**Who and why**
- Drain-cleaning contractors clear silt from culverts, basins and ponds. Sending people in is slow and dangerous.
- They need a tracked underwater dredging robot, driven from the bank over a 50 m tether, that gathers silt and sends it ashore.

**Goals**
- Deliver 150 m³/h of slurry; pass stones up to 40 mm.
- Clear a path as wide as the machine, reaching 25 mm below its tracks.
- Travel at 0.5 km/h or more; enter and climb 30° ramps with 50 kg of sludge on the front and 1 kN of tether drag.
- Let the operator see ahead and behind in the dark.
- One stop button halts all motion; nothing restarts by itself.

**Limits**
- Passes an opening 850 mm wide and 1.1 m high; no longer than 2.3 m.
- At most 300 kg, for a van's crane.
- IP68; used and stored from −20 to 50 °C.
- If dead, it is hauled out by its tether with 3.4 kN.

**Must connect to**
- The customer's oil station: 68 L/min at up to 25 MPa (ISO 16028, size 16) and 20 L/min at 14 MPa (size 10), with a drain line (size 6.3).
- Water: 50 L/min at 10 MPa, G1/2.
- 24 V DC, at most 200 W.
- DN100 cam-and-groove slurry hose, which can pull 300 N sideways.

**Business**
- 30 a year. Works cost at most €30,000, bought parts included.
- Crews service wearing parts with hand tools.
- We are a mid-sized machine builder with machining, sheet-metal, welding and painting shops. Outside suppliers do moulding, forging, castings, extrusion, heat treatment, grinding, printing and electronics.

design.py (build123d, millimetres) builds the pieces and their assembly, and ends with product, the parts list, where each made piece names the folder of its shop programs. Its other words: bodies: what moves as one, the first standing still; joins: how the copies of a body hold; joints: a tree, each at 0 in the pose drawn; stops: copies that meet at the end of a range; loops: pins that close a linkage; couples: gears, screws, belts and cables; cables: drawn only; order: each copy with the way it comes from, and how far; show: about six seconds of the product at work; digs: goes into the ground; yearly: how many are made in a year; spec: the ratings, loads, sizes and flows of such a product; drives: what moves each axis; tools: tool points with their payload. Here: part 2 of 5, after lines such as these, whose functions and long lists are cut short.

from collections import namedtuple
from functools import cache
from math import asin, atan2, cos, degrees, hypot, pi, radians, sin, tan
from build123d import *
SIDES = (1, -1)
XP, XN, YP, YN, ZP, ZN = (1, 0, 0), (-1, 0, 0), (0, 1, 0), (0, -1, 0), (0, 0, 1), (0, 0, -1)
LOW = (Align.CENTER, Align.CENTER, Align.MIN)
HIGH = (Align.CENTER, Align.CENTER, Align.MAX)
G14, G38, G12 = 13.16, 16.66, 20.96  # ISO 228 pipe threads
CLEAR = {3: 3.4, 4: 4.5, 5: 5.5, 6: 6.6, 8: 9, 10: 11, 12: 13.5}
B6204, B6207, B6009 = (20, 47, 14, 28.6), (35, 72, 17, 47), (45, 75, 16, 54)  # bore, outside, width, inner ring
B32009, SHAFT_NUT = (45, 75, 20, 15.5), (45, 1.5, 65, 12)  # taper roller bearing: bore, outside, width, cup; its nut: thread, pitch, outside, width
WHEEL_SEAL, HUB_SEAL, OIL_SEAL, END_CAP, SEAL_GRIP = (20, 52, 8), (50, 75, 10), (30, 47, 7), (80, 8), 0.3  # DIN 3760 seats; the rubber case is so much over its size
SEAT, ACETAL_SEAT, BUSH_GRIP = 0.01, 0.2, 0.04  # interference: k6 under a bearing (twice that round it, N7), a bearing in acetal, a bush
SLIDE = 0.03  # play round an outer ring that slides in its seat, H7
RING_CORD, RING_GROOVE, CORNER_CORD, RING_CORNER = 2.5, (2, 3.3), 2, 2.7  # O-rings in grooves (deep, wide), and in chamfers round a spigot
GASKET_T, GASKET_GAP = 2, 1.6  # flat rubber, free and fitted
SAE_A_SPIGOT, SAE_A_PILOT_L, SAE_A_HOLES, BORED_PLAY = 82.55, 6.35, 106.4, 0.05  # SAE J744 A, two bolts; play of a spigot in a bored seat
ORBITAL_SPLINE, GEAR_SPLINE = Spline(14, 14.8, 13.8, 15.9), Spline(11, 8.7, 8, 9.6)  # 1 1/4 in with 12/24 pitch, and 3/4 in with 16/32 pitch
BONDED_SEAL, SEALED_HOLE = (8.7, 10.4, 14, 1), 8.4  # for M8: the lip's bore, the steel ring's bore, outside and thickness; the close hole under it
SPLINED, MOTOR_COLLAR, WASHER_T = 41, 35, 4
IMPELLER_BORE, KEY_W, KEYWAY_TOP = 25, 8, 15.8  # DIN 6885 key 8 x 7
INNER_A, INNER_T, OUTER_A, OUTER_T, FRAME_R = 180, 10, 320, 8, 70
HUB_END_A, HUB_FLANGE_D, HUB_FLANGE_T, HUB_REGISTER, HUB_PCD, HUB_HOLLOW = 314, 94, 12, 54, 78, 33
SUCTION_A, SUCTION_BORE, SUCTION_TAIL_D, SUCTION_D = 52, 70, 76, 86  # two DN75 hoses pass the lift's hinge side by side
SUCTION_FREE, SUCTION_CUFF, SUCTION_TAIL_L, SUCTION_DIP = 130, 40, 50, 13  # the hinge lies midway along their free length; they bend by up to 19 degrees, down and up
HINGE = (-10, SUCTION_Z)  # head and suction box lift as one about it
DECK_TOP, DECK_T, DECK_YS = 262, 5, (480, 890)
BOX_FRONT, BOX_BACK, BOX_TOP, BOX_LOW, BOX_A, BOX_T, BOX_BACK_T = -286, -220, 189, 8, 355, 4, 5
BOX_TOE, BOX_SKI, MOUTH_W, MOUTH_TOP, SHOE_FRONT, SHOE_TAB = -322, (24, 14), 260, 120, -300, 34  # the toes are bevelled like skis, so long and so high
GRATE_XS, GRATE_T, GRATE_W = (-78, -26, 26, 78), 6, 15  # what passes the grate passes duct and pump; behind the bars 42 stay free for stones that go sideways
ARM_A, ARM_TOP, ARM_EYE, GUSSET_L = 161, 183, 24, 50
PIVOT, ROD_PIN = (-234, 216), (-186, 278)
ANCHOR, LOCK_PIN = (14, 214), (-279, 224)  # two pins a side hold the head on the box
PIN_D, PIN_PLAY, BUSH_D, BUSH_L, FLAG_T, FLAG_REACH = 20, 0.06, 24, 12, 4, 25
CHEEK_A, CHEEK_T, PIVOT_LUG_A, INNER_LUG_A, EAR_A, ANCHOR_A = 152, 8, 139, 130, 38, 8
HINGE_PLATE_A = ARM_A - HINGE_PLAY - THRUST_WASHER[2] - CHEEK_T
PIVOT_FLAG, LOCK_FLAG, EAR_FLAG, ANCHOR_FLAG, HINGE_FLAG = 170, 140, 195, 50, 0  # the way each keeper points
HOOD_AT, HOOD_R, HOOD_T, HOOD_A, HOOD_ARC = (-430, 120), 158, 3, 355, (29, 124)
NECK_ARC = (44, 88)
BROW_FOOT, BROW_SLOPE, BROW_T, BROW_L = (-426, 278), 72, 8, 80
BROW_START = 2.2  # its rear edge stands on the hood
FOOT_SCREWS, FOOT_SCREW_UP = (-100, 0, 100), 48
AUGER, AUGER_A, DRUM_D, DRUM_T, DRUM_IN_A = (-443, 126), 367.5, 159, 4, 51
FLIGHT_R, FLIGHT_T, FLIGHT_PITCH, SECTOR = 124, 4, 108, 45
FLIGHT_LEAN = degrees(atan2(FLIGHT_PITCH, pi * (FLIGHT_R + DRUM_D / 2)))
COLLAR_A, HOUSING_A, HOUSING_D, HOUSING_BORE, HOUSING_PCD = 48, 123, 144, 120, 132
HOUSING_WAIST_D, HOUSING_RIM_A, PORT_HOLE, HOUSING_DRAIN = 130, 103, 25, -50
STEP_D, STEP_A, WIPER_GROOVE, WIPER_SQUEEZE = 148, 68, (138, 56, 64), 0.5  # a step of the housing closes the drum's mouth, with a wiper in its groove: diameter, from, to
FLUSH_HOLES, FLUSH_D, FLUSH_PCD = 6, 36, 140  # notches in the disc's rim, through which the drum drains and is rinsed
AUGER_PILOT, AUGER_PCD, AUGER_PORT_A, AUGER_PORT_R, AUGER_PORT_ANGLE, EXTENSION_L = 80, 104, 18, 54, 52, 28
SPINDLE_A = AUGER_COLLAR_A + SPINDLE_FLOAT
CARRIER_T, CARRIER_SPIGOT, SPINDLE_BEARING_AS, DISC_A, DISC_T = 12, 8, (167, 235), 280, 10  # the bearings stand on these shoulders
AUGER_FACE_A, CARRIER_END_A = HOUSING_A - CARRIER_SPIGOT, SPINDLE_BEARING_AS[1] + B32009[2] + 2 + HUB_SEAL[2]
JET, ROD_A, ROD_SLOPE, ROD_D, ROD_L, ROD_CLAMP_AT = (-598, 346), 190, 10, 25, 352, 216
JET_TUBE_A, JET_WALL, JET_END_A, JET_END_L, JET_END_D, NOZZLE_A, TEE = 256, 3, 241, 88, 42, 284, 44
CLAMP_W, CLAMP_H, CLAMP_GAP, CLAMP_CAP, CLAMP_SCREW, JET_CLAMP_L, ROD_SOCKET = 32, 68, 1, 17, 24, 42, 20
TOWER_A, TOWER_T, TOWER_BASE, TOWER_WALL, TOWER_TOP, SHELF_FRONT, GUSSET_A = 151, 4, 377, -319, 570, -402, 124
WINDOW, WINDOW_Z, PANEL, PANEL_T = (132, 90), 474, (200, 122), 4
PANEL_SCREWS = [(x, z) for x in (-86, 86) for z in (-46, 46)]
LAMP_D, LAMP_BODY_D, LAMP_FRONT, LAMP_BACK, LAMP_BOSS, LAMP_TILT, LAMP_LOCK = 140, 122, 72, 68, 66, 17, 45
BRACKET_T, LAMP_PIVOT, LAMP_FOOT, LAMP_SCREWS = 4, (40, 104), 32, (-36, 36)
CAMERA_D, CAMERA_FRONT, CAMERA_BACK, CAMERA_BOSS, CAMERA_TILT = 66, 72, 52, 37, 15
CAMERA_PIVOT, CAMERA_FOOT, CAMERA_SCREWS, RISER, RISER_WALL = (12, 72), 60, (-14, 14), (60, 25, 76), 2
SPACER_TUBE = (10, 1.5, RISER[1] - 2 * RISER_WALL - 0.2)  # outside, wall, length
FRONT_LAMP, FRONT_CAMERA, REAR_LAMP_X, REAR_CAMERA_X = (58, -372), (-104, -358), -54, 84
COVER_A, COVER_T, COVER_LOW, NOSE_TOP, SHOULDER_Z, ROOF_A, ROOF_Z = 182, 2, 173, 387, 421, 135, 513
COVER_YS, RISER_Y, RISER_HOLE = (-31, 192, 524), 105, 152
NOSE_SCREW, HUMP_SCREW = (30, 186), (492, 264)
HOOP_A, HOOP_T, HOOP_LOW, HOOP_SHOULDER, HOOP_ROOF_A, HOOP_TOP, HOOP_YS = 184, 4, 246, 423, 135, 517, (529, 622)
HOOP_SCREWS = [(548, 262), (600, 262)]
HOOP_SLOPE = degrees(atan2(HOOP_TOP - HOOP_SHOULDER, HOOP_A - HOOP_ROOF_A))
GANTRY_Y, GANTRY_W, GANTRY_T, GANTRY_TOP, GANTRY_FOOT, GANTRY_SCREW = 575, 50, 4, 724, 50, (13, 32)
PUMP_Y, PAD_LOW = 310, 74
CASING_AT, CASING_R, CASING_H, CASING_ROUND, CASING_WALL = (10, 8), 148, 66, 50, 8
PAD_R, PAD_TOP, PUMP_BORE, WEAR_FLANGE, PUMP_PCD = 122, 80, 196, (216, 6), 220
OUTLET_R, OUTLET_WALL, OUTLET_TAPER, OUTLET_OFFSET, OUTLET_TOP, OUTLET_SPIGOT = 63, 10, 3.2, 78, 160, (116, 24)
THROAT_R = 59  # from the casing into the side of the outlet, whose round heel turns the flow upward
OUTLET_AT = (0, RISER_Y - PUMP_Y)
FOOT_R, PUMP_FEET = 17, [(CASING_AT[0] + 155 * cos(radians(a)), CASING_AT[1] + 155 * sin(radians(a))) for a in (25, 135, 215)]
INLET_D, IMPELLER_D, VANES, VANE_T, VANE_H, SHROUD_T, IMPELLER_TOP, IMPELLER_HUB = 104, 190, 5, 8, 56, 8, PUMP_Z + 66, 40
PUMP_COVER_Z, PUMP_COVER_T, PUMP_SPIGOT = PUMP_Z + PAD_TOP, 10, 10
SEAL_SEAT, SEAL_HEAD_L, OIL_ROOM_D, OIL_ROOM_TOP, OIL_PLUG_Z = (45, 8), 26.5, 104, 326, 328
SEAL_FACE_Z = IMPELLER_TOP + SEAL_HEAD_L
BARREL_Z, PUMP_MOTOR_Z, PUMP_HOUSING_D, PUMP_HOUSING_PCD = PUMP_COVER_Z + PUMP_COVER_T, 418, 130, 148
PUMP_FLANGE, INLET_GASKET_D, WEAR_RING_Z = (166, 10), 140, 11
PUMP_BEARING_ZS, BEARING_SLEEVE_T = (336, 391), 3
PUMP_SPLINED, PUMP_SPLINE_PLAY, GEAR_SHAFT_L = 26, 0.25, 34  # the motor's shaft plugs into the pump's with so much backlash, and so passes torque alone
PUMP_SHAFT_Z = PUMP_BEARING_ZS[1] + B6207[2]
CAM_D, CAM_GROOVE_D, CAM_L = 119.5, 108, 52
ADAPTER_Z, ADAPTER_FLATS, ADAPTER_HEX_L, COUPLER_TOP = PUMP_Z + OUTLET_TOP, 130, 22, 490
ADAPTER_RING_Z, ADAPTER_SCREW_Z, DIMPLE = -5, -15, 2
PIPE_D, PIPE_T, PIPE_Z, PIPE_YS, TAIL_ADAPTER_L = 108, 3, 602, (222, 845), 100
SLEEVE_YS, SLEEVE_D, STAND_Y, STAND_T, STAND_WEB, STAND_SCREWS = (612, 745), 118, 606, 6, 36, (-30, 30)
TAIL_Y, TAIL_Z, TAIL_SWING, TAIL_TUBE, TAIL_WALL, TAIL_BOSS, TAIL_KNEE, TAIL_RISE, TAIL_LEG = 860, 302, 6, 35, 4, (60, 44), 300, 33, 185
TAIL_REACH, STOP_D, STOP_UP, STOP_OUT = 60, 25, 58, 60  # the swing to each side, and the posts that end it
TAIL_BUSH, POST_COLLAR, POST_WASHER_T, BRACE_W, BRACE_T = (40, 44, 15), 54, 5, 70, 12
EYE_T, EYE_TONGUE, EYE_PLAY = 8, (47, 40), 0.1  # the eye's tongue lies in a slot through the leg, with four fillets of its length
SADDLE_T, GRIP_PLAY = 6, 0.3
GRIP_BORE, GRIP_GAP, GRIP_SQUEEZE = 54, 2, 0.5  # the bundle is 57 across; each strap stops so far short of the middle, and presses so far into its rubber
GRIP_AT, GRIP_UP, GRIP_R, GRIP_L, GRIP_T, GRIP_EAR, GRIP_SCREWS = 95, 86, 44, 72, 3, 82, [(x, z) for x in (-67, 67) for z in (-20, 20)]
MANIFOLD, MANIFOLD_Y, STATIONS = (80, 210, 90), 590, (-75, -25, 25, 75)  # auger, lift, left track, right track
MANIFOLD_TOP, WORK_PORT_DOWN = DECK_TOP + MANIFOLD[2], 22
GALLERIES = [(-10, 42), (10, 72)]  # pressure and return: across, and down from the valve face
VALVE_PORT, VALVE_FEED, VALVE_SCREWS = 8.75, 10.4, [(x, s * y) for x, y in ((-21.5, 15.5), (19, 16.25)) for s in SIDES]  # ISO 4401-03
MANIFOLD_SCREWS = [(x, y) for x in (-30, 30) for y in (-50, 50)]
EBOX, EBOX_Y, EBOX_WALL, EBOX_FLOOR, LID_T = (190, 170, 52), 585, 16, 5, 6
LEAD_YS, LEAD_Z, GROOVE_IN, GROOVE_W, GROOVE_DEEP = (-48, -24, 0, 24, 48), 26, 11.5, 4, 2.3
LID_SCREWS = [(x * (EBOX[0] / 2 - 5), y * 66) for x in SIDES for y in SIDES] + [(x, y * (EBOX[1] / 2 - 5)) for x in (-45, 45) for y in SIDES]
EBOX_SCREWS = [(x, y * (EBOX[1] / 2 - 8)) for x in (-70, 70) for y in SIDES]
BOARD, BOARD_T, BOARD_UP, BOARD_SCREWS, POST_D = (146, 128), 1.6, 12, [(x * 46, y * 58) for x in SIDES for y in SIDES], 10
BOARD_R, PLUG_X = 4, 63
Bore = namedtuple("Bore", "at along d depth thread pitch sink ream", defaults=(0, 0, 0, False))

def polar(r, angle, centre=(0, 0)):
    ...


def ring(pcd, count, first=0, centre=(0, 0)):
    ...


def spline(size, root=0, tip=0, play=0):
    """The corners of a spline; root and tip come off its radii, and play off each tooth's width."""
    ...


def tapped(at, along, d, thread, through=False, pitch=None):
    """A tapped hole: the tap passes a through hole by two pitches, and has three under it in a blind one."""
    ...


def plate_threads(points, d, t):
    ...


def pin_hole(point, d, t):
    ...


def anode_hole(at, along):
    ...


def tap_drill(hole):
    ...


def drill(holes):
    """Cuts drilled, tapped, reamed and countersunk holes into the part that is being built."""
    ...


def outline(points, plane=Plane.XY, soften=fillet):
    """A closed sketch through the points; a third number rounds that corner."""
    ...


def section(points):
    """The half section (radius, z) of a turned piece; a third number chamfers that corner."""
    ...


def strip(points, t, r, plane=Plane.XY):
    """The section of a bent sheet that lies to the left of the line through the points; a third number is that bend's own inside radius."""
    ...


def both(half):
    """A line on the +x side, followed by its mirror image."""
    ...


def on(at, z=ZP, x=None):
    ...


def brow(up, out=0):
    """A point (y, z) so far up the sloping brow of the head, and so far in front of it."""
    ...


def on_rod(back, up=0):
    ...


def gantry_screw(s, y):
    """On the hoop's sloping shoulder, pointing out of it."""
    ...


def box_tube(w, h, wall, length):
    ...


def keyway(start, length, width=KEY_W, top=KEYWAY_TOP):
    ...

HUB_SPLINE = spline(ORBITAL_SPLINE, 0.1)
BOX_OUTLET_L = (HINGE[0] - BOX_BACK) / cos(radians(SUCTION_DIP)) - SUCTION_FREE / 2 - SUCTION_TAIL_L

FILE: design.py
def make_grate_bar():  # stands in the mouth, on two legs from the back wall
    front, back, low, high = BOX_FRONT + BOX_T, BOX_BACK - BOX_BACK_T, BOX_LOW + 1, MOUTH_TOP + GRATE_W
    with BuildPart() as bar:
        extrude(outline([(front, low, 3), (back, low), (back, low + GRATE_W), (front + GRATE_W, low + GRATE_W, 8), (front + GRATE_W, MOUTH_TOP, 8), (back, MOUTH_TOP), (back, high), (front, high)]), GRATE_T)
    return bar.part


ARM_HOLES = [pin_hole(HINGE, BUSH_D, BUSH_L)]


def make_box_arm():  # its waist passes under the cross beam when the head is raised
    y, z = HINGE
    with BuildPart() as arm:
        with BuildSketch():
            add(outline([(BOX_BACK, 36), (y + ARM_EYE, z - ARM_EYE, 22), (y + ARM_EYE, z + ARM_EYE - 2, 22), (y - 56, z + 30, 30), (BOX_BACK + GUSSET_L, ARM_TOP), (BOX_BACK, ARM_TOP)]))
            add(outline([(BOX_BACK + 24, 64, 10), (y - 62, z - 4, 10), (BOX_BACK + 24, ARM_TOP - 24, 10)]), mode=Mode.SUBTRACT)
        extrude(amount=BUSH_L)
        drill(ARM_HOLES)
    return arm.part


BOX_GUSSET_T = BOX_TOP - ARM_TOP


def make_box_gusset():  # leads the head's weight from the pivot lug into the arm
    with BuildPart() as gusset:
        extrude(outline([(-54, 0), (0, 0), (0, GUSSET_L, 3), (-16, GUSSET_L, 3), (-54, 16, 3)]), BOX_GUSSET_T)
    return gusset.part


def make_box_outlet():  # from its hose tail down to the box, where it is mitred
    with BuildPart() as tube:
        add(flat_ring(SUCTION_BORE, SUCTION_TAIL_D, BOX_OUTLET_L + SUCTION_BORE))
        split(bisect_by=Plane((0, 0, BOX_OUTLET_L), z_dir=(0, *polar(1, 90 - SUCTION_DIP))), keep=Keep.BOTTOM)
    return tube.part


def rolled_arc(centre, r, t, arc):
    """The section of a rolled sheet, as (y, z)."""
    with BuildSketch() as sketch:
        with BuildLine():
            outer = CenterArc(centre, r, arc[0], arc[1] - arc[0])
            inner = CenterArc(centre, r - t, arc[0], arc[1] - arc[0])
            Line(outer @ 0, inner @ 0)
            Line(outer @ 1, inner @ 1)
        make_face()
    return Plane.YZ * sketch.sketch


PIVOT_LUG_HOLES = [pin_hole(p, PIN_D, BUSH_L) for p in (PIVOT, LOCK_PIN)]


def make_pivot_lug():
    y, z = PIVOT
    with BuildPart() as lug:
        extrude(outline([(BOX_FRONT + 10, BOX_TOP), (y + 38, BOX_TOP), (y + 17, z + 22, 21), (LOCK_PIN[0] - 21, LOCK_PIN[1] + 24, 20), (LOCK_PIN[0] - 21, LOCK_PIN[1] - 10, 20)]), BUSH_L)
        drill(PIVOT_LUG_HOLES)
    return lug.part


# ---------------------------------------------------------------- head

def make_hood():
    with BuildPart() as hood:
        extrude(rolled_arc(HOOD_AT, HOOD_R, HOOD_T, HOOD_ARC), HOOD_A, both=True)
        extrude(outline([HOOD_AT, *(polar(2 * HOOD_R, a, HOOD_AT) for a in NECK_ARC)], Plane.YZ), EAR_A + CHEEK_T + 0.1, both=True, mode=Mode.SUBTRACT)  # the neck passes here
    return hood.part


def over_hood():
    with Locations(HOOD_AT):
        Circle(HOOD_R, mode=Mode.SUBTRACT)


HEAD_PIN_HOLES = [pin_hole(p, PIN_D, CHEEK_T) for p in (PIVOT, LOCK_PIN)]
CHEEK_HOLES = HEAD_PIN_HOLES + plate_threads([polar(FLAG_REACH, PIVOT_FLAG, PIVOT)], 6, CHEEK_T)
PIVOT_NOSE = [(PIVOT[0] + 23, PIVOT[1] + 12, 20), (PIVOT[0] + 23, PIVOT[1] - 22, 20), (PIVOT[0] - 14, PIVOT[1] - 22, 20), polar(HOOD_R - 1, 35, HOOD_AT)]


def make_cheek():
    with BuildPart() as cheek:
        with BuildSketch():
            add(outline([polar(HOOD_R - 1, 108, HOOD_AT), polar(HOOD_R + 4, 108, HOOD_AT), (*brow(BROW_L + 2, 4), 8), (*on_rod(ROD_CLAMP_AT + 24, 40), 10), *PIVOT_NOSE, HOOD_AT]))
            over_hood()
        extrude(amount=CHEEK_T)
        drill(CHEEK_HOLES)
    return cheek.part


INNER_LUG_HOLES = HEAD_PIN_HOLES + plate_threads([polar(FLAG_REACH, LOCK_FLAG, LOCK_PIN)], 6, CHEEK_T)


def make_inner_lug():
    with BuildPart() as lug:
        with BuildSketch():
            add(outline([polar(HOOD_R - 1, 62, HOOD_AT), polar(HOOD_R + 8, 62, HOOD_AT), (PIVOT[0] - 10, PIVOT[1] + 34), *PIVOT_NOSE, HOOD_AT]))
            over_hood()
        extrude(amount=CHEEK_T)
        drill(INNER_LUG_HOLES)
    return lug.part


EAR_HOLES = [pin_hole(ROD_PIN, PIN_D, CHEEK_T), *plate_threads([polar(FLAG_REACH, EAR_FLAG, ROD_PIN)], 6, CHEEK_T)]


def make_ear():
    """Takes the cylinder's pull, and runs down through the hood as the side of the auger's neck."""
    y, z = ROD_PIN
    rear = polar(HOOD_R, NECK_ARC[0] + 0.5, HOOD_AT)
    with BuildPart() as ear:
        with BuildSketch():
            add(outline([polar(70, 92, AUGER), brow(BROW_START, -BROW_T), (*brow(BROW_L - 6, -BROW_T), 3), (y - 62, z + 4, 50), (y + 4, z + 27, 20), (y + 28, z - 8, 20), (y - 20, z - 44, 20),
                         polar(HOOD_R + 6, NECK_ARC[0] + 0.5, HOOD_AT), rear, polar(70, 25, AUGER)]))
            with Locations(AUGER):
                Circle(DRUM_D / 2, mode=Mode.SUBTRACT)
            with Locations(Location((-335, 292), -18)):
                SlotOverall(64, 22, mode=Mode.SUBTRACT)
        extrude(amount=CHEEK_T)
        drill(EAR_HOLES)
    return ear.part


BROW_HOLES = plate_threads([(x, FOOT_SCREW_UP) for x in FOOT_SCREWS], 8, BROW_T)


def make_brow():
    with BuildPart() as plate:
        with Locations((0, (BROW_START + BROW_L) / 2)):
            Box(2 * CHEEK_A, BROW_L - BROW_START, BROW_T, align=LOW)
        drill(BROW_HOLES)
    return plate.part


def hinge_pin(length):
    r = (PIN_D - PIN_PLAY) / 2
    with BuildPart() as pin:
        revolve(section([(0, -length), (r, -length, 1), (r, 0), (6, 0), (6, FLAG_T + 2, 0.5), (0, FLAG_T + 2)]), Axis.Z)
    return pin.part


def make_pivot_pin():
    return hinge_pin(2 * (ANCHOR_A + CHEEK_T) + 1)


def make_rod_pin():
    return hinge_pin(2 * (EAR_A + CHEEK_T) + 1)


def make_lift_pin():
    return hinge_pin(INNER_A - HINGE_PLATE_A - 0.5)


def make_pin_keeper():
    with BuildPart() as flag:
        with BuildSketch():
            Circle(16)
            with Locations((FLAG_REACH / 2, 0)):
                SlotCenterToCenter(FLAG_REACH, 18)
            Circle(6.1, mode=Mode.SUBTRACT)
            with Locations((FLAG_REACH, 0)):
                Circle(CLEAR[6] / 2, mode=Mode.SUBTRACT)
        extrude(amount=FLAG_T)
    return flag.part


# ---------------------------------------------------------------- auger

CARRIER_SCREWS, AUGER_MOTOR_SCREWS = ring(HOUSING_PCD, 10, 18), ring(AUGER_PCD, 6)
HOUSING_HOLES = [tapped((*p, s * HOUSING_A), (0, 0, -s), 6, 13) for s in SIDES for p in CARRIER_SCREWS]
HOUSING_HOLES += [Bore((DRUM_D / 2, 0, s * AUGER_PORT_A), XN, PORT_HOLE, 26) for s in SIDES]  # for the motor's port extensions
DRAIN_WAY = (*polar(1, HOUSING_DRAIN - AUGER_PORT_ANGLE), 0)
HOUSING_HOLES += [tapped(tuple(Vector(DRAIN_WAY) * DRUM_D / 2), tuple(-Vector(DRAIN_WAY)), G14, 13)._replace(depth=22)]  # to leak-test the housing, and to drain it


def make_auger_housing():
    floor, start, stop = WIPER_GROOVE
    half = [(HOUSING_BORE / 2, HOUSING_A, 1), (HOUSING_D / 2, HOUSING_A, 0.5), (HOUSING_D / 2, HOUSING_RIM_A), (HOUSING_WAIST_D / 2, HOUSING_RIM_A), (HOUSING_WAIST_D / 2, STEP_A),
            (STEP_D / 2, STEP_A), (STEP_D / 2, stop), (floor / 2, stop), (floor / 2, start), (STEP_D / 2, start), (STEP_D / 2, COLLAR_A), (DRUM_D / 2, COLLAR_A, 0.5)]
    with BuildPart() as housing:
        revolve(section(half + [(p[0], -p[1], *p[2:]) for p in half[::-1]]), Axis.Z)
        drill(HOUSING_HOLES)
    return housing.part


CARRIER_HOLES = [Bore((*p, 0), ZP, CLEAR[6], CARRIER_T + 1) for p in CARRIER_SCREWS]
MOTOR_CARRIER_HOLES = CARRIER_HOLES + [Bore((*p, -CARRIER_SPIGOT), ZP, SEALED_HOLE, CARRIER_SPIGOT + CARRIER_T + 1) for p in AUGER_MOTOR_SCREWS]
CARRIER_SPIGOT_R, CARRIER_RING_Z = (HOUSING_BORE - BORED_PLAY) / 2, -CARRIER_SPIGOT / 2


def carrier(holes):
    """Holds a spindle's two taper roller bearings back to back, and its seal."""
    (inner, outer), end = (a - HOUSING_A for a in SPINDLE_BEARING_AS), CARRIER_END_A - HOUSING_A
    r, pilot, seat = CARRIER_SPIGOT_R, (AUGER_PILOT + BORED_PLAY) / 2, B32009[1] / 2 - SEAT
    with BuildPart() as part:
        revolve(section([(pilot, -CARRIER_SPIGOT, 0.8), (r, -CARRIER_SPIGOT, 0.8), *ring_groove(r, CARRIER_RING_Z), (r, 0), (HOUSING_D / 2, 0, 0.5), (HOUSING_D / 2, CARRIER_T, 1), (43, CARRIER_T),
                         (43, end, 1), (seat, end, 0.8), (seat, outer), (34, outer), (34, inner), (seat, inner), (seat, inner - B32009[2]), (seat + 0.5, inner - B32009[2] - 1), (seat + 0.5, 0), (pilot, 0)]), Axis.Z)
        drill(holes)
    return part.part


def make_motor_carrier():  # the left one, which alone holds the motor; a bonded seal under each screw's head shuts its hole
    return carrier(MOTOR_CARRIER_HOLES)


def make_bearing_carrier():
    return carrier(CARRIER_HOLES)


SPINDLE_FACE = DISC_A - SPINDLE_A
SPINDLE_LAND = (SPINDLE_BEARING_AS[1] + B32009[2] - SPINDLE_A, SPINDLE_FACE - HUB_FLANGE_T)
SPINDLE_RELIEF = (42.5, 15, 18.5)  # at the end of the nut's thread: diameter, from, to
SPINDLE_HOLES = [tapped((*p, SPINDLE_FACE), ZN, 8, HUB_FLANGE_T, True) for p in ring(HUB_PCD, 6)]


def make_auger_spindle():  # its bearings locate it, and it floats on the motor's spline
    r, nut_r, journal, land, end = ORBITAL_SPLINE.bore_r, SHAFT_NUT[0] / 2, (B32009[0] + SEAT) / 2, HUB_SEAL[0] / 2, SPINDLE_FACE + DISC_T + 6
    (shoulder, back), (relief, start, stop) = SPINDLE_LAND, SPINDLE_RELIEF
    with BuildPart() as spindle:
        revolve(section([(r, 0, 0.5), (nut_r, 0, 1), (nut_r, start), (relief / 2, start), (relief / 2, stop), (journal, stop), (journal, shoulder), (land, shoulder, 0.5), (land, back),
                         (HUB_FLANGE_D / 2, back, 1), (HUB_FLANGE_D / 2, SPINDLE_FACE, 1), (HUB_REGISTER / 2, SPINDLE_FACE), (HUB_REGISTER / 2, end, 1),
                         (HUB_HOLLOW / 2, end, 0.5), (HUB_HOLLOW / 2, SPLINED), (r, SPLINED)]), Axis.Z)
        extrude(outline(HUB_SPLINE), SPLINED, mode=Mode.SUBTRACT)
        drill(SPINDLE_HOLES)
    return spindle.part


def flat_ring(bore, outside, t):
    with BuildPart() as disc:
        with BuildSketch():
            Circle(outside / 2)
            Circle(bore / 2, mode=Mode.SUBTRACT)
        extrude(amount=t)
    return disc.part


def make_shaft_washer():
    return flat_ring(CLEAR[8], HUB_HOLLOW - 1, WASHER_T)


def make_drum():
    with BuildPart() as drum:
        with BuildSketch():
            Circle(DRUM_D / 2)
            Circle(DRUM_D / 2 - DRUM_T, mode=Mode.SUBTRACT)
        extrude(amount=AUGER_A - DRUM_IN_A)
    return drum.part


def make_drum_disc():
    with BuildPart() as disc:
        with BuildSketch():
            Circle(DRUM_D / 2 - DRUM_T - 0.2)
            Circle((HUB_REGISTER + 0.3) / 2, mode=Mode.SUBTRACT)
            with PolarLocations(HUB_PCD / 2, 6):
                Circle(CLEAR[8] / 2, mode=Mode.SUBTRACT)
            with PolarLocations(FLUSH_PCD / 2, FLUSH_HOLES, 180 / FLUSH_HOLES):
                Circle(FLUSH_D / 2, mode=Mode.SUBTRACT)
        extrude(amount=DISC_T)
    return disc.part


def make_flight_sector():
    """A flat eighth of a turn. It leans by the flight's lead angle, one way on each drum."""
    def edge(r, way):
        x, y = polar(r, way * SECTOR / 2)
        return x, (y - way * 0.55) / cos(radians(FLIGHT_LEAN))
    root = DRUM_D / 2 + 0.1
    with BuildPart() as sector:
        with BuildSketch():
            with BuildLine():
                inner = ThreePointArc(edge(root + 0.35, -1), (root, 0), edge(root + 0.35, 1))
                outer = ThreePointArc(edge(FLIGHT_R, -1), (FLIGHT_R, 0), edge(FLIGHT_R, 1))
                Line(inner @ 0, outer @ 0)
                Line(inner @ 1, outer @ 1)
            make_face()
        extrude(amount=FLIGHT_T / 2, both=True)
    return sector.part


# ---------------------------------------------------------------- jet bar

JET_TUBE_HOLES = [Bore((0, s * ROD_D / 2, JET_TUBE_A), (0, -s, 0), 10, 6) for s in SIDES]


def make_jet_tube():
    with BuildPart() as tube:
        with BuildSketch():
            Circle(ROD_D / 2)
            Circle(ROD_D / 2 - JET_WALL, mode=Mode.SUBTRACT)
        extrude(amount=2 * JET_TUBE_A)
        drill(JET_TUBE_HOLES)
    return tube.part


TEE_HOLES = [tapped((0, s * (TEE / 2 + 4), TEE / 2), (0, -s, 0), G14, 13) for s in SIDES]
TEE_BORE = ROD_D + 0.2


def make_jet_tee():
    with BuildPart() as tee:
        Box(TEE, TEE + 8, TEE, align=LOW)
        Cylinder(TEE_BORE / 2, TEE, align=LOW, mode=Mode.SUBTRACT)
        drill(TEE_HOLES)
    return tee.part


JET_PLUG_HOLE = tapped((0, 0, JET_END_L), ZN, G38, 14)
JET_END_HOLES = [tapped((0, -JET_END_D / 2, NOZZLE_A - JET_END_A), YP, G14, 17.3, True)]


def make_jet_end():
    socket, bore = JET_TUBE_A - JET_END_A, tap_drill(JET_PLUG_HOLE) / 2
    with BuildPart() as end:
        revolve(section([(TEE_BORE / 2, 0, 0.5), (JET_END_D / 2, 0, 3), (JET_END_D / 2, JET_END_L, 1.5), (bore, JET_END_L), (bore, socket), (TEE_BORE / 2, socket)]), Axis.Z)
        drill([JET_PLUG_HOLE, *JET_END_HOLES])
    return end.part


def clamp_half(depth, holes):
    """Half of a split clamp, with the bar along z. It stops CLAMP_GAP short of the bar's centre, so that the screws squeeze."""
    with BuildPart() as half:
        with BuildSketch():
            with Locations((0, (depth + CLAMP_GAP) / 2)):
                Rectangle(CLAMP_H, depth - CLAMP_GAP)
            Circle(ROD_D / 2, mode=Mode.SUBTRACT)
        extrude(amount=CLAMP_W / 2, both=True)
        drill(holes)
    return half.part


SADDLE_DEEP = ROD_A - CHEEK_A - CHEEK_T
CAP_HOLES = [Bore((s * CLAMP_SCREW, CLAMP_GAP, 0), YP, CLEAR[8], CLAMP_CAP + 1) for s in SIDES]
SADDLE_HOLES = [tapped((s * CLAMP_SCREW, CLAMP_GAP, 0), YP, 8, 16) for s in SIDES]
JET_CLAMP_HOLES = [*SADDLE_HOLES, Bore((0, JET_CLAMP_L, 0), YN, ROD_D, ROD_SOCKET)]


def make_clamp_cap():
    return clamp_half(CLAMP_CAP, CAP_HOLES)


def make_rod_saddle():
    return clamp_half(SADDLE_DEEP, SADDLE_HOLES)


def make_jet_clamp():
    return clamp_half(JET_CLAMP_L, JET_CLAMP_HOLES)


def make_jet_rod():
    with BuildPart() as rod:
        with BuildSketch():
            Circle(ROD_D / 2)
            Circle(ROD_D / 2 - JET_WALL, mode=Mode.SUBTRACT)
        extrude(amount=ROD_L)
    return rod.part


# ---------------------------------------------------------------- tower, lamp and camera mounts

LAMP_POINTS = [(FRONT_LAMP[0] + x, FRONT_LAMP[1]) for x in LAMP_SCREWS]

CAMERA_POINTS = [(FRONT_CAMERA[0], FRONT_CAMERA[1] + y) for y in CAMERA_SCREWS]
BROW_OUT = (0, *polar(1, BROW_SLOPE + 90))


def make_tower():
    knee = brow((TOWER_BASE - BROW_FOOT[1]) / sin(radians(BROW_SLOPE)))
    with BuildPart() as tower:
        extrude(strip([brow(22), knee, (TOWER_WALL, TOWER_BASE), (TOWER_WALL, TOWER_TOP), (SHELF_FRONT, TOWER_TOP)], TOWER_T, 5, Plane.YZ), TOWER_A, both=True)
        fillet(tower.edges().filter_by(lambda e: abs(e.length - TOWER_T) < 0.01 and e.geom_type == GeomType.LINE), 12)
        with BuildSketch(Plane.XZ.offset(-TOWER_WALL)):
            with Locations((0, WINDOW_Z)):
                RectangleRounded(*WINDOW, 18)
                with Locations(PANEL_SCREWS):
                    Circle(CLEAR[5] / 2)
        extrude(amount=TOWER_T, mode=Mode.SUBTRACT)
        with Locations([(*p, TOWER_TOP) for p in LAMP_POINTS + CAMERA_POINTS]):
            Cylinder(CLEAR[6] / 2, TOWER_T, align=HIGH, mode=Mode.SUBTRACT)
        with Locations([on((x, *brow(FOOT_SCREW_UP)), BROW_OUT) for x in FOOT_SCREWS]):
            Cylinder(CLEAR[8] / 2, TOWER_T, align=LOW, mode=Mode.SUBTRACT)
    return tower.part


def make_tower_gusset():
    back, low, high = TOWER_WALL - TOWER_T, TOWER_BASE + TOWER_T, TOWER_TOP - TOWER_T
    with BuildPart() as gusset:
        extrude(outline([(back - 58, low), (back - 5, low), (back, low + 5), (back, high - 5), (back - 5, high), (back - 58, high), (back - 26, (low + high) / 2, 30)]), TOWER_T)
    return gusset.part


def make_window_panel():
    with BuildPart() as panel:
        with BuildSketch():
            RectangleRounded(*PANEL, 8)
            with Locations(PANEL_SCREWS):
                Circle(CLEAR[5] / 2, mode=Mode.SUBTRACT)
        extrude(amount=PANEL_T)
    return panel.part


def tilt_bracket(boss, pivot, side, screws, pivot_screw):
    """A U whose arms have the outline "side"."""
    with BuildPart() as bracket:
        extrude(strip(both([(boss + BRACKET_T, pivot[1] + 30), (boss + BRACKET_T, 0)])[::-1], BRACKET_T, 5, Plane.XZ), 80, both=True)
        extrude(outline(side, Plane.YZ), boss + 10, both=True, mode=Mode.INTERSECT)
        with Locations((0, *pivot)):
            Cylinder(CLEAR[pivot_screw] / 2, 3 * boss, rotation=(0, 90, 0), mode=Mode.SUBTRACT)
        with Locations(screws):
            Cylinder(CLEAR[6] / 2, BRACKET_T, align=LOW, mode=Mode.SUBTRACT)
    return bracket.part


def make_lamp_bracket():
    (y, z), w = LAMP_PIVOT, LAMP_FOOT / 2
    return tilt_bracket(LAMP_BOSS, LAMP_PIVOT, [(-w, -1), (w, -1), (w, 14), (y + 14, 62, 12), (y + 14, z + 14, 13), (y - 14, z + 14, 13), (y - 14, 66, 12), (-w, 20)], [(x, 0) for x in LAMP_SCREWS], 8)


def make_camera_bracket():
    (y, z), w = CAMERA_PIVOT, CAMERA_FOOT / 2
    return tilt_bracket(CAMERA_BOSS, CAMERA_PIVOT, [(-w, -1), (w, -1), (w, 30), (y + 13, z + 13, 11), (y - 14, z + 13, 11), (-w, 30)], [(0, y) for y in CAMERA_SCREWS], 6)


RISER_HOLES = [Bore((y, RISER[1] / 2, RISER[2] / 2), YN, CLEAR[6], RISER[1] + 2) for y in CAMERA_SCREWS]


def make_camera_riser():
    with BuildPart() as riser:
        add(box_tube(RISER[0], RISER[1], RISER_WALL, RISER[2]))
        drill(RISER_HOLES)
    return riser.part


def make_riser_spacer():  # keeps the screws from crushing the riser
    d, wall, length = SPACER_TUBE
    return flat_ring(d - 2 * wall, d, length)


# ---------------------------------------------------------------- covers and gantry

def side_holes(points, d):
    with Locations([(0, *p) for p in points]):
        Cylinder(CLEAR[d] / 2, 3 * HOOP_A, rotation=(0, 90, 0), mode=Mode.SUBTRACT)


def make_cover():
    """The flat top round the riser, and both side walls in their whole length."""
    front, step, back = COVER_YS
    wall = [(step, COVER_LOW), (back, COVER_LOW, 25), (back, SHOULDER_Z), (step + 2, SHOULDER_Z), (step + 2, NOSE_TOP - 7), (step, NOSE_TOP - 7)]
    with BuildPart() as cover:
        extrude(strip(both([(COVER_A, COVER_LOW), (COVER_A, NOSE_TOP)]), COVER_T, 2, Plane.XZ.offset(-step)), step - front)
        for x in (COVER_A - COVER_T, -COVER_A):
            extrude(outline(wall, Plane.YZ.offset(x)), COVER_T)
        with Locations((0, RISER_Y, NOSE_TOP)):
            Cylinder(RISER_HOLE / 2, COVER_T, align=HIGH, mode=Mode.SUBTRACT)
        side_holes([HUMP_SCREW], 6)
        with BuildSketch(Plane.YZ):
            with Locations((NOSE_SCREW[0], COVER_LOW)):
                SlotCenterToCenter(2 * (NOSE_SCREW[1] - COVER_LOW), CLEAR[6], rotation=90)  # the cover lifts off its loosened front bolts
        extrude(amount=HOOP_A, both=True, mode=Mode.SUBTRACT)
    return cover.part


def make_cover_roof():
    with BuildPart() as roof:
        extrude(strip(both([(COVER_A, SHOULDER_Z + 1), (ROOF_A, ROOF_Z)]), COVER_T, 2, Plane.XZ.offset(-COVER_YS[2])), COVER_YS[2] - COVER_YS[1] - COVER_T)
    return roof.part


def make_cover_step():
    with BuildPart() as step:
        extrude(outline(both([(COVER_A, NOSE_TOP - COVER_T), (COVER_A, SHOULDER_Z + 1), (ROOF_A, ROOF_Z, 4)])), COVER_T)
    return step.part


GANTRY_SEATS = [gantry_screw(s, GANTRY_Y + way * GANTRY_SCREW[0]) for s in SIDES for way in SIDES]
HOOP_CABLES, GROMMET_D = [(s * 44, 552) for s in SIDES], 18  # a lead's plug passes the hole


def make_hoop():
    with BuildPart() as hoop:
        extrude(strip(both([(HOOP_A, HOOP_LOW), (HOOP_A, HOOP_SHOULDER), (HOOP_ROOF_A, HOOP_TOP)]), HOOP_T, 5, Plane.XZ.offset(-HOOP_YS[1])), HOOP_YS[1] - HOOP_YS[0])
        side_holes(HOOP_SCREWS, 6)
        with Locations([(*p, HOOP_TOP) for p in HOOP_CABLES]):
            Cylinder(GROMMET_D / 2, HOOP_T, align=HIGH, mode=Mode.SUBTRACT)
        with Locations([on(at, way) for at, way in GANTRY_SEATS] + [Pos(x, STAND_Y, HOOP_TOP) for x in STAND_SCREWS]):
            Cylinder(3.5, HOOP_T, align=HIGH, mode=Mode.SUBTRACT)
    return hoop.part


GANTRY_POINTS = [(REAR_LAMP_X + x, GANTRY_Y) for x in LAMP_SCREWS] + [(REAR_CAMERA_X, GANTRY_Y + y) for y in CAMERA_SCREWS]


def make_gantry():
    line = both([polar(GANTRY_FOOT, -HOOP_SLOPE, (HOOP_ROOF_A, HOOP_TOP)), (HOOP_ROOF_A, HOOP_TOP), (HOOP_ROOF_A, GANTRY_TOP - GANTRY_T)])[::-1]
    with BuildPart() as gantry:
        extrude(strip(line, GANTRY_T, 5, Plane.XZ.offset(-GANTRY_Y)), GANTRY_W / 2, both=True)
        with Locations([(*p, GANTRY_TOP) for p in GANTRY_POINTS]):
            Cylinder(CLEAR[6] / 2, GANTRY_T, align=HIGH, mode=Mode.SUBTRACT)
        with Locations([on(at, way) for at, way in GANTRY_SEATS]):
            Cylinder(3.5, GANTRY_T, align=LOW, mode=Mode.SUBTRACT)
    return gantry.part


# ---------------------------------------------------------------- pump

OUTLET_SPAN = hypot(CASING_AT[0] - OUTLET_AT[0], CASING_AT[1] - OUTLET_AT[1])
OUTLET_WAY = degrees(atan2(CASING_AT[1] - OUTLET_AT[1], CASING_AT[0] - OUTLET_AT[0]) - asin(OUTLET_OFFSET / OUTLET_SPAN))
CAST_DRAFT = tan(radians(1.5))
VOLUTE_TOP_HOLES = [tapped((*p, PAD_TOP), ZN, 8, 13) for p in ring(PUMP_PCD, 6)]
VOLUTE_FOOT_HOLES = [tapped((*p, -PAD_LOW), ZP, 10, 20)._replace(depth=PAD_LOW + 12) for p in PUMP_FEET]
ADAPTER_SCREWS = (45, 135, 225, 315)
VOLUTE_SIDE_HOLES = [Bore((*polar(OUTLET_SPIGOT[0] / 2, a, OUTLET_AT), OUTLET_TOP + ADAPTER_SCREW_Z), (*polar(-1, a), 0), CLEAR[6], DIMPLE) for a in ADAPTER_SCREWS]  # blind, for set screws


def scroll(inset, top):
    """The outside of the volute, or so far inside it the room: a casing set off the shaft, a throat that leaves it on a tangent, and an upright outlet on a round heel."""
    r, h, corner, pipe_r = CASING_R - inset, CASING_H - inset, CASING_ROUND - inset, OUTLET_R - inset * OUTLET_WALL / CASING_WALL
    mouth = Plane((*OUTLET_AT, 0), x_dir=ZP, z_dir=(*polar(1, OUTLET_WAY), 0))
    with BuildPart() as body:
        casing = section([(0, -h), (r - CAST_DRAFT * h, -h), (r, 0), (r - CAST_DRAFT * h, h), (0, h)])
        casing = casing.fillet_2d(corner, [v for v in casing.vertices() if v.X > 1 and abs(v.Z) > 1])
        revolve(Pos(*CASING_AT) * casing, Axis((*CASING_AT, 0), ZP))
        with BuildSketch(mouth) as throat:
            Circle(THROAT_R - inset)
        extrude(throat.sketch, (OUTLET_SPAN ** 2 - OUTLET_OFFSET ** 2) ** 0.5)
        outlet = section([(0, -h), (pipe_r - CAST_DRAFT * h, -h), (pipe_r, 0), (pipe_r - OUTLET_TAPER, top), (0, top)])
        outlet = outlet.fillet_2d(corner, [v for v in outlet.vertices() if v.X > 1 and v.Z < -1])
        revolve(Pos(*OUTLET_AT) * outlet, Axis((*OUTLET_AT, 0), ZP))
    return body.part


def volute_outside(stock=0):
    """As cast; stock is what stands on the machined faces."""
    with BuildPart() as casting:
        add(scroll(0, OUTLET_TOP + stock))
        revolve(section([(0, -PAD_LOW - stock), (PAD_R - stock * CAST_DRAFT, -PAD_LOW - stock), (PAD_R + PAD_LOW * CAST_DRAFT, 0), (PAD_R - stock * CAST_DRAFT, PAD_TOP + stock), (0, PAD_TOP + stock)]), Axis.Z)
        for foot in PUMP_FEET:
            revolve(Pos(*foot) * section([(0, -PAD_LOW - stock), (FOOT_R - (PAD_LOW + stock) * CAST_DRAFT, -PAD_LOW - stock), (FOOT_R, 0), (FOOT_R - 8, 10), (0, 10)]), Axis((*foot, 0), ZP))
    return casting.part


def volute_room(stock=0):
    return scroll(CASING_WALL, OUTLET_TOP + stock)


def make_volute():
    with BuildPart() as volute:
        add(volute_outside())
        add(volute_room(), mode=Mode.SUBTRACT)
        revolve(section([(0, -PAD_LOW), (WEAR_FLANGE[0] / 2, -PAD_LOW), (WEAR_FLANGE[0] / 2, WEAR_FLANGE[1] - PAD_LOW), (PUMP_BORE / 2, WEAR_FLANGE[1] - PAD_LOW, 1),
                         (PUMP_BORE / 2, PAD_TOP - 1), (PUMP_BORE / 2 + 1, PAD_TOP), (0, PAD_TOP)]), Axis.Z, mode=Mode.SUBTRACT)
        r, root = OUTLET_SPIGOT[0] / 2, OUTLET_TOP - OUTLET_SPIGOT[1] - 2
        revolve(Pos(*OUTLET_AT) * section([(r, root), (OUTLET_R + 2, root), (OUTLET_R + 2, OUTLET_TOP + 1), (r - 2, OUTLET_TOP + 1), (r, OUTLET_TOP - 1)]), Axis((*OUTLET_AT, 0), ZP), mode=Mode.SUBTRACT)
        drill(VOLUTE_TOP_HOLES + VOLUTE_FOOT_HOLES + VOLUTE_SIDE_HOLES)
    return volute.part


SPIGOT_R = PUMP_BORE / 2 - 0.05


def ring_groove(r, z, inside=False):
    deep, wide = RING_GROOVE
    floor = r + deep if inside else r - deep
    return [(r, z - wide / 2), (floor, z - wide / 2), (floor, z + wide / 2), (r, z + wide / 2)]


def make_wear_plate():
    r, rim, recess, high = SPIGOT_R, WEAR_FLANGE[0] / 2 - 0.5, INLET_GASKET_D / 2 + 0.2, PAD_LOW - CASING_H + CASING_WALL + 2
    with BuildPart() as plate:
        revolve(section([(INLET_D / 2, GASKET_GAP, 0.5), (recess, GASKET_GAP), (recess, 0), (rim, 0, 0.5), (rim, WEAR_FLANGE[1], 0.5), (r, WEAR_FLANGE[1]), *ring_groove(r, WEAR_RING_Z),
                         (r, high, 1), (INLET_D / 2, high, 8)]), Axis.Z)
    return plate.part


def make_inlet_gasket():
    return flat_ring(INLET_D + 4, INLET_GASKET_D, GASKET_T)


def impeller_casting(stock=0):
    """A vortex impeller: backward-curved vanes under a shroud, turning clockwise from above."""
    with BuildPart() as casting:
        Cylinder(IMPELLER_D / 2, SHROUD_T, align=HIGH)
        with BuildSketch():
            with PolarLocations(0, VANES):
                SlotArc(Edge.make_three_point_arc(polar(34, 0), polar(62, 38), polar(IMPELLER_D / 2 - VANE_T / 2 - 3, 62)), VANE_T)
        extrude(amount=-SHROUD_T - VANE_H)
        with Locations((0, 0, stock)):
            Cylinder(23, IMPELLER_HUB + 2 * stock, align=HIGH)
        fillet([e for e in casting.edges().filter_by_position(Axis.Z, -SHROUD_T, -SHROUD_T) if e.radius < IMPELLER_D / 2 - 0.5 or e.arc_center.length > SHROUD_T + 1], 2)
    return casting.part


def make_impeller():
    with BuildPart() as impeller:
        add(impeller_casting())
        Cylinder(IMPELLER_BORE / 2, IMPELLER_HUB, align=HIGH, mode=Mode.SUBTRACT)
        keyway(-IMPELLER_HUB, IMPELLER_HUB)
    return impeller.part


PUMP_COVER_HOLES = [Bore((*p, PUMP_COVER_T), ZN, CLEAR[8], PUMP_COVER_T + 1) for p in ring(PUMP_PCD, 6)]
PUMP_COVER_HOLES += [tapped((*p, PUMP_COVER_T), ZN, 8, 12)._replace(depth=14.5) for p in ring(PUMP_HOUSING_PCD, 4, 45)]  # blind: none reaches the slurry
COVER_BOSS, SPIGOT_RING_Z, BOSS_R, BOSS_RING_Z = PUMP_COVER_T + 8, -PUMP_SPIGOT / 2, OIL_ROOM_D / 2 - 0.03, PUMP_COVER_T + 4
SEAT_LOW = SEAL_FACE_Z - PUMP_COVER_Z
SEAT_TOP = SEAT_LOW + SEAL_SEAT[1]
COVER_NECK = SEAT_TOP + 4


def make_pump_cover():
    """The seal's head turns in the slurry, in a flared room, so that pump pressure and depth close its faces and press its seat onto the shoulder."""
    r, boss, seat = SPIGOT_R, BOSS_R, SEAL_SEAT[0] / 2
    with BuildPart() as cover:
        revolve(section([(34, -PUMP_SPIGOT), (r, -PUMP_SPIGOT, 1), *ring_groove(r, SPIGOT_RING_Z), (r, 0), (PAD_R - 2, 0, 0.5), (PAD_R - 2, PUMP_COVER_T, 1), (boss, PUMP_COVER_T),
                         *ring_groove(boss, BOSS_RING_Z), (boss, COVER_BOSS, 0.5), (29, COVER_BOSS), (29, COVER_NECK, 0.5), (18, COVER_NECK, 0.5), (18, SEAT_TOP),
                         (seat, SEAT_TOP), (seat, SEAT_LOW, 0.8), (27, SEAT_LOW)]), Axis.Z)
        drill(PUMP_COVER_HOLES)
    return cover.part


PUMP_HOUSING_L, OIL_ROOM_H, PUMP_ANODE_Z = PUMP_MOTOR_Z - BARREL_Z, OIL_ROOM_TOP - BARREL_Z, 70
PUMP_HOUSING_HOLES = [Bore((*p, 0), ZP, CLEAR[8], PUMP_FLANGE[1] + 1) for p in ring(PUMP_HOUSING_PCD, 4, 45)] + [tapped((*p, PUMP_HOUSING_L), ZN, 10, 20) for p in ring(SAE_A_HOLES, 2)]
PUMP_HOUSING_HOLES += [tapped((PUMP_HOUSING_D / 2, 0, OIL_PLUG_Z - BARREL_Z), XN, G14, 13)._replace(depth=20), anode_hole((PUMP_HOUSING_D / 2, 0, PUMP_ANODE_Z), XN)]


def make_pump_housing():  # oil room, a lip seal over it, two bearings and the motor's seat
    shoulder, top, seal_top = PUMP_BEARING_ZS[0] - BARREL_Z, PUMP_HOUSING_L, OIL_ROOM_H + OIL_SEAL[2]
    pilot, seat = (SAE_A_SPIGOT + BORED_PLAY) / 2, (B6207[1] + SLIDE) / 2
    with BuildPart() as housing:
        revolve(section([(OIL_ROOM_D / 2, 0, 1), (PUMP_FLANGE[0] / 2, 0, 1), (PUMP_FLANGE[0] / 2, PUMP_FLANGE[1], 1), (PUMP_HOUSING_D / 2, PUMP_FLANGE[1]),
                         (PUMP_HOUSING_D / 2, top, 1), (pilot, top, RING_CORNER), (pilot, top - 7), (seat, top - 7, 0.8),
                         (seat, shoulder), (32, shoulder), (32, shoulder - 1), (20, shoulder - 1), (20, seal_top), (OIL_SEAL[1] / 2, seal_top),
                         (OIL_SEAL[1] / 2, OIL_ROOM_H, 0.8), (OIL_ROOM_D / 2, OIL_ROOM_H)]), Axis.Z)
        drill(PUMP_HOUSING_HOLES)
    return housing.part


def make_bearing_sleeve():  # the motor's spigot keeps the bearings in through it, and leaves them 0.65 of end float
    return flat_ring(63, B6207[1] - 0.4, BEARING_SLEEVE_T)


SHAFT_LOW, SHAFT_TOP = -IMPELLER_HUB + 1, PUMP_SHAFT_Z - IMPELLER_TOP
KEY_SEAT = (-20, 32, KEY_W, IMPELLER_BORE / 2 - 4)  # middle, length, width, floor
PUMP_JOURNALS = [(z - IMPELLER_TOP, z - IMPELLER_TOP + B6207[2]) for z in PUMP_BEARING_ZS]
PUMP_SPLINE, SPLINE_RELIEF = spline(GEAR_SPLINE, 0.1), (20, 4)  # the broach runs out into a groove: diameter, width
PUMP_SHAFT_HOLES = [tapped((0, 0, SHAFT_LOW), ZP, 8, 20)]


def make_pump_shaft():  # its own bearings alone locate it; the motor's splined shaft floats in its greased top end
    (seal, low), (high, top) = PUMP_JOURNALS
    journal, nose, land, bore, (relief, wide) = (B6207[0] + SEAT) / 2, IMPELLER_BORE / 2 - 0.01, OIL_SEAL[0] / 2, GEAR_SPLINE.bore_r, SPLINE_RELIEF
    middle, length, width, floor = KEY_SEAT
    end = top - PUMP_SPLINED
    with BuildPart() as shaft:
        revolve(section([(0, SHAFT_LOW), (nose, SHAFT_LOW, 1), (nose, 0), (land, 0, 0.5), (land, seal), (journal, seal, 0.5), (journal, low), (21.5, low, 0.5), (21.5, high, 0.5), (journal, high),
                         (journal, top, 0.8), (bore, top, 0.5), (bore, end), (relief / 2, end), (relief / 2, end - wide), (bore, end - wide), (bore, end - wide - 2), (0, end - wide - 2)]), Axis.Z)
        extrude(outline(PUMP_SPLINE, Plane.XY.offset(end)), PUMP_SPLINED, mode=Mode.SUBTRACT)
        with BuildSketch(Plane.YZ.offset(floor)):
            with Locations((0, middle)):
                SlotOverall(length, width, rotation=90)
        extrude(amount=width, mode=Mode.SUBTRACT)
        drill(PUMP_SHAFT_HOLES)
    return shaft.part


# ---------------------------------------------------------------- discharge

def cam_nose(start):
    """The grooved nose of a DN100 cam-and-groove adapter, from its root outward."""
    r, groove = CAM_D / 2, CAM_GROOVE_D / 2
    return [(r, start), (r, start + 14), (groove, start + 20), (groove, start + 32), (r, start + 38), (r, start + CAM_L, 1.5), (49, start + CAM_L, 1)]


ADAPTER_HOLES = [tapped((*polar(ADAPTER_FLATS / 2, a), ADAPTER_SCREW_Z), (*polar(-1, a), 0), 6, 7.2, True) for a in ADAPTER_SCREWS]
ADAPTER_R, ADAPTER_SOCKET_R = 69, OUTLET_SPIGOT[0] / 2 + 0.05


def make_riser_adapter():
    socket = ADAPTER_SOCKET_R
    with BuildPart() as adapter:
        revolve(section([(49, 0), (socket, 0), *ring_groove(socket, ADAPTER_RING_Z, True)[::-1], (socket, -OUTLET_SPIGOT[1], 1), (ADAPTER_R, -OUTLET_SPIGOT[1], 1),
                         (ADAPTER_R, ADAPTER_HEX_L, 1), *cam_nose(ADAPTER_HEX_L)]), Axis.Z)
        with BuildSketch():
            RegularPolygon(ADAPTER_FLATS / 2, 8, major_radius=False, rotation=22.5)
        extrude(amount=100, both=True, mode=Mode.INTERSECT)
        drill(ADAPTER_HOLES)
    return adapter.part


def make_pipe():
    with BuildPart() as pipe:
        with BuildSketch():
            Circle(PIPE_D / 2)
            Circle(PIPE_D / 2 - PIPE_T, mode=Mode.SUBTRACT)
        extrude(amount=PIPE_YS[1] - PIPE_YS[0])
    return pipe.part


def make_pipe_sleeve():
    r, length = SLEEVE_D / 2, SLEEVE_YS[1] - SLEEVE_YS[0]
    with BuildPart() as tube:
        revolve(section([(PIPE_D / 2 + 0.1, 0, 0.5), (r - 2, 0, 0.5), (r - 2, 26), (r + 1, 29), (r + 1, 72), (r - 2, 75), (r - 2, length, 0.5), (PIPE_D / 2 + 0.1, length, 0.5)]), Axis.Z)
    return tube.part


def make_pipe_stand():
    with BuildPart() as stand:
        extrude(strip([(-14, 0), (STAND_WEB, 0), (STAND_WEB, 54)], STAND_T, 2 * STAND_T, Plane.YZ), 44, both=True)
        with Locations((0, STAND_WEB, PIPE_Z - HOOP_TOP)):
            Cylinder(PIPE_D / 2, 3 * STAND_T, rotation=(90, 0, 0), mode=Mode.SUBTRACT)
        with BuildSketch():
            with Locations([(x, 0) for x in STAND_SCREWS]):
                SlotCenterToCenter(4, CLEAR[6], rotation=90)  # takes up the welded pipe's length
        extrude(amount=STAND_T, mode=Mode.SUBTRACT)
    return stand.part


# ---------------------------------------------------------------- tail arm

POST_SHOULDER = TAIL_Z - TAIL_BOSS[1] / 2 - DECK_TOP
POST_TOP = POST_SHOULDER + TAIL_BOSS[1] + 0.3
POST_HOLES = [tapped((0, 0, POST_TOP), ZN, 8, 18)]
POST_ROOT = DECK_T + BRACE_T


def make_tail_post():
    root, r, collar = TAIL_BUSH[0] / 2, (TAIL_BUSH[0] - PIN_PLAY) / 2, POST_COLLAR / 2
    with BuildPart() as post:
        revolve(section([(0, -POST_ROOT), (root, -POST_ROOT, 0.5), (root, 0), (collar, 0, 0.5), (collar, POST_SHOULDER, 1), (r, POST_SHOULDER), (r, POST_TOP, 0.8), (0, POST_TOP)]), Axis.Z)
        drill(POST_HOLES)
    return post.part


def make_post_washer():
    return flat_ring(CLEAR[8], POST_COLLAR, POST_WASHER_T)


def make_tail_stop():
    with BuildPart() as post:
        Cylinder(STOP_D / 2, POST_ROOT + STOP_UP, align=LOW)
    return post.part


def make_tail_boss():
    with BuildPart() as boss:
        Box(TAIL_BOSS[0], TAIL_BOSS[0], TAIL_BOSS[1], align=LOW)
        Cylinder(TAIL_BUSH[1] / 2, TAIL_BOSS[1], align=LOW, mode=Mode.SUBTRACT)
    return boss.part


def tail_tube(length):
    """Mitred at z = 0, where it meets the other leg."""
    with BuildPart() as tube:
        with Locations((0, 0, -20)):
            add(box_tube(TAIL_TUBE, TAIL_TUBE, TAIL_WALL, length + 20))
        split(bisect_by=Plane((0, 0, 0), z_dir=(0, *polar(1, 90 + TAIL_RISE / 2))))
    return tube.part


def make_tail_arm():
    return tail_tube(TAIL_KNEE - TAIL_BOSS[0] / 2)


def make_tail_leg():
    with BuildPart() as leg:
        add(tail_tube(TAIL_LEG))
        with Locations((0, 0, TAIL_LEG)):
            Box(EYE_T + EYE_PLAY, 2 * TAIL_TUBE, EYE_TONGUE[1], align=HIGH, mode=Mode.SUBTRACT)
    return leg.part


def make_tail_eye():  # takes the tether's strength member
    with BuildPart() as eye:
        with BuildSketch():
            add(outline(both([(EYE_TONGUE[0] / 2, -EYE_TONGUE[1], 4), (EYE_TONGUE[0] / 2, 0), (27, 34, 20), (20, 58, 18)])))
            with Locations((0, 32)):
                Circle(13, mode=Mode.SUBTRACT)
        extrude(amount=EYE_T / 2, both=True)
    return eye.part


def make_grip_saddle():
    with BuildPart() as saddle:
        with BuildSketch():
            add(outline(both([(TAIL_TUBE / 2 - 3, TAIL_TUBE / 2 - GRIP_UP), (26, -GRIP_R + 2), (26, 0)])))
            Circle(GRIP_R + GRIP_T, mode=Mode.SUBTRACT)
        extrude(amount=SADDLE_T / 2, both=True)
    return saddle.part


def make_grip_strap():
    apex = GRIP_R / cos(radians(70))
    root = (apex - GRIP_GAP) / tan(radians(70))
    with BuildPart() as strap:
        extrude(strip([(-GRIP_EAR, GRIP_GAP), (-root, GRIP_GAP), (0, apex, GRIP_R), (root, GRIP_GAP), (GRIP_EAR, GRIP_GAP)], GRIP_T, 4), GRIP_L / 2, both=True)
        with Locations([(x, GRIP_GAP, z) for x, z in GRIP_SCREWS]):
            Cylinder(CLEAR[6] / 2, 3 * GRIP_T, rotation=(90, 0, 0), mode=Mode.SUBTRACT)
    return strap.part


def make_tether_sleeve():  # one of two rubber halves; the bundle of hoses and cable is laid in, and the straps squeeze them onto it
    half = [(GRIP_BORE / 2, GRIP_L / 2 + 24, 10), (GRIP_R + 4, GRIP_L / 2 + 24), (GRIP_R + 12, GRIP_L / 2 + 14), (GRIP_R + 12, GRIP_L / 2 + GRIP_PLAY), (GRIP_R + GRIP_SQUEEZE, GRIP_L / 2 + GRIP_PLAY)]
    with BuildPart() as shell:
        revolve(section(half + [(p[0], -p[1], *p[2:]) for p in half[::-1]]), Axis.Z, 180)
    return shell.part


# ---------------------------------------------------------------- valves and electronics

VALVE_THREADS = [tapped((x, y + dy, 0), ZN, 5, 11) for y in STATIONS for x, dy in VALVE_SCREWS]
VALVE_PORTS = [Bore((s * VALVE_PORT, y, 0), ZN, 6.5, WORK_PORT_DOWN) for y in STATIONS for s in SIDES]
MANIFOLD_CROSS_HOLES = [tapped((x, s * MANIFOLD[1] / 2, -down), (0, -s, 0), G14, 13)._replace(depth=MANIFOLD[1] / 2 + 2) for x, down in GALLERIES for s in SIDES]
MANIFOLD_CROSS_HOLES += [Bore((-x / down, y + way * VALVE_FEED, 1), tuple(Vector(x, 0, -down).normalized()), 6, round(hypot(x, down)) + 1) for y in STATIONS for way, (x, down) in zip(SIDES, GALLERIES)]
MANIFOLD_CROSS_HOLES += [tapped((s * MANIFOLD[0] / 2, y, -WORK_PORT_DOWN), (-s, 0, 0), G14, 13)._replace(depth=29) for y in STATIONS for s in SIDES]
MANIFOLD_CROSS_HOLES += [tapped((x, y, -MANIFOLD[2]), ZP, 8, 17) for x, y in MANIFOLD_SCREWS]
MANIFOLD_ANODE = (MANIFOLD[0] / 2, 0, -64)
MANIFOLD_CROSS_HOLES += [anode_hole(MANIFOLD_ANODE, XN)]


def make_manifold():
    with BuildPart() as block:
        Box(*MANIFOLD, align=HIGH)
        drill(VALVE_THREADS + VALVE_PORTS + MANIFOLD_CROSS_HOLES)
    return block.part


EBOX_ROOM = (EBOX[0] - 2 * EBOX_WALL, EBOX[1] - 2 * EBOX_WALL, 9)
GROOVE = (EBOX[0] - 2 * GROOVE_IN, EBOX[1] - 2 * GROOVE_IN, 13.5)  # its middle line
LID_THREADS = [tapped((*p, EBOX[2]), ZN, 5, 12) for p in LID_SCREWS]
BOARD_THREADS = [tapped((*p, BOARD_UP), ZN, 3, 6.5) for p in BOARD_SCREWS]
EBOX_CROSS_HOLES = [tapped((*p, 0), ZP, 6, 14) for p in EBOX_SCREWS]
LEADS = [(s, y, 16 if y == LEAD_YS[4] else 12) for s in SIDES for y in LEAD_YS]  # the sockets: side, place, thread; the large ones take the tether's 24 V on the left and its signals on the right
EBOX_CROSS_HOLES += [tapped((s * EBOX[0] / 2, y, LEAD_Z), (-s, 0, 0), d, 11, pitch=1.5)._replace(depth=EBOX_WALL + 2) for s, y, d in LEADS]
EBOX_ANODE = (0, EBOX[1] / 2, LEAD_Z)
EBOX_CROSS_HOLES += [anode_hole(EBOX_ANODE, YN)]


def make_electronics_box():
    with BuildPart() as box:
        Box(*EBOX, align=LOW)
        with BuildSketch(Plane.XY.offset(BOARD_UP)):
            RectangleRounded(*EBOX_ROOM)
        extrude(amount=EBOX[2], mode=Mode.SUBTRACT)
        with BuildSketch(Plane.XY.offset(EBOX_FLOOR)):
            RectangleRounded(EBOX_ROOM[0], 2 * BOARD_SCREWS[0][1] - POST_D, EBOX_ROOM[2])  # leaves two ledges for the board
        extrude(amount=EBOX[2], mode=Mode.SUBTRACT)
        with BuildSketch(Plane.XY.offset(EBOX[2])):
            RectangleRounded(GROOVE[0] + GROOVE_W, GROOVE[1] + GROOVE_W, GROOVE[2] + GROOVE_W / 2)
            RectangleRounded(GROOVE[0] - GROOVE_W, GROOVE[1] - GROOVE_W, GROOVE[2] - GROOVE_W / 2, mode=Mode.SUBTRACT)
        extrude(amount=-GROOVE_DEEP, mode=Mode.SUBTRACT)
        drill(LID_THREADS + BOARD_THREADS + EBOX_CROSS_HOLES)
    return box.part


def make_electronics_lid():
    with BuildPart() as lid:
        with BuildSketch():
            RectangleRounded(EBOX[0] + 6, EBOX[1] + 6, 5)
            with Locations(LID_SCREWS):
                Circle(CLEAR[5] / 2, mode=Mode.SUBTRACT)
        extrude(amount=LID_T)
    return lid.part


def make_control_board():
    with BuildPart() as board:
        with BuildSketch():
            RectangleRounded(*BOARD, BOARD_R)
            with Locations(BOARD_SCREWS):
                Circle(1.6, mode=Mode.SUBTRACT)
        extrude(amount=BOARD_T)
    return board.part
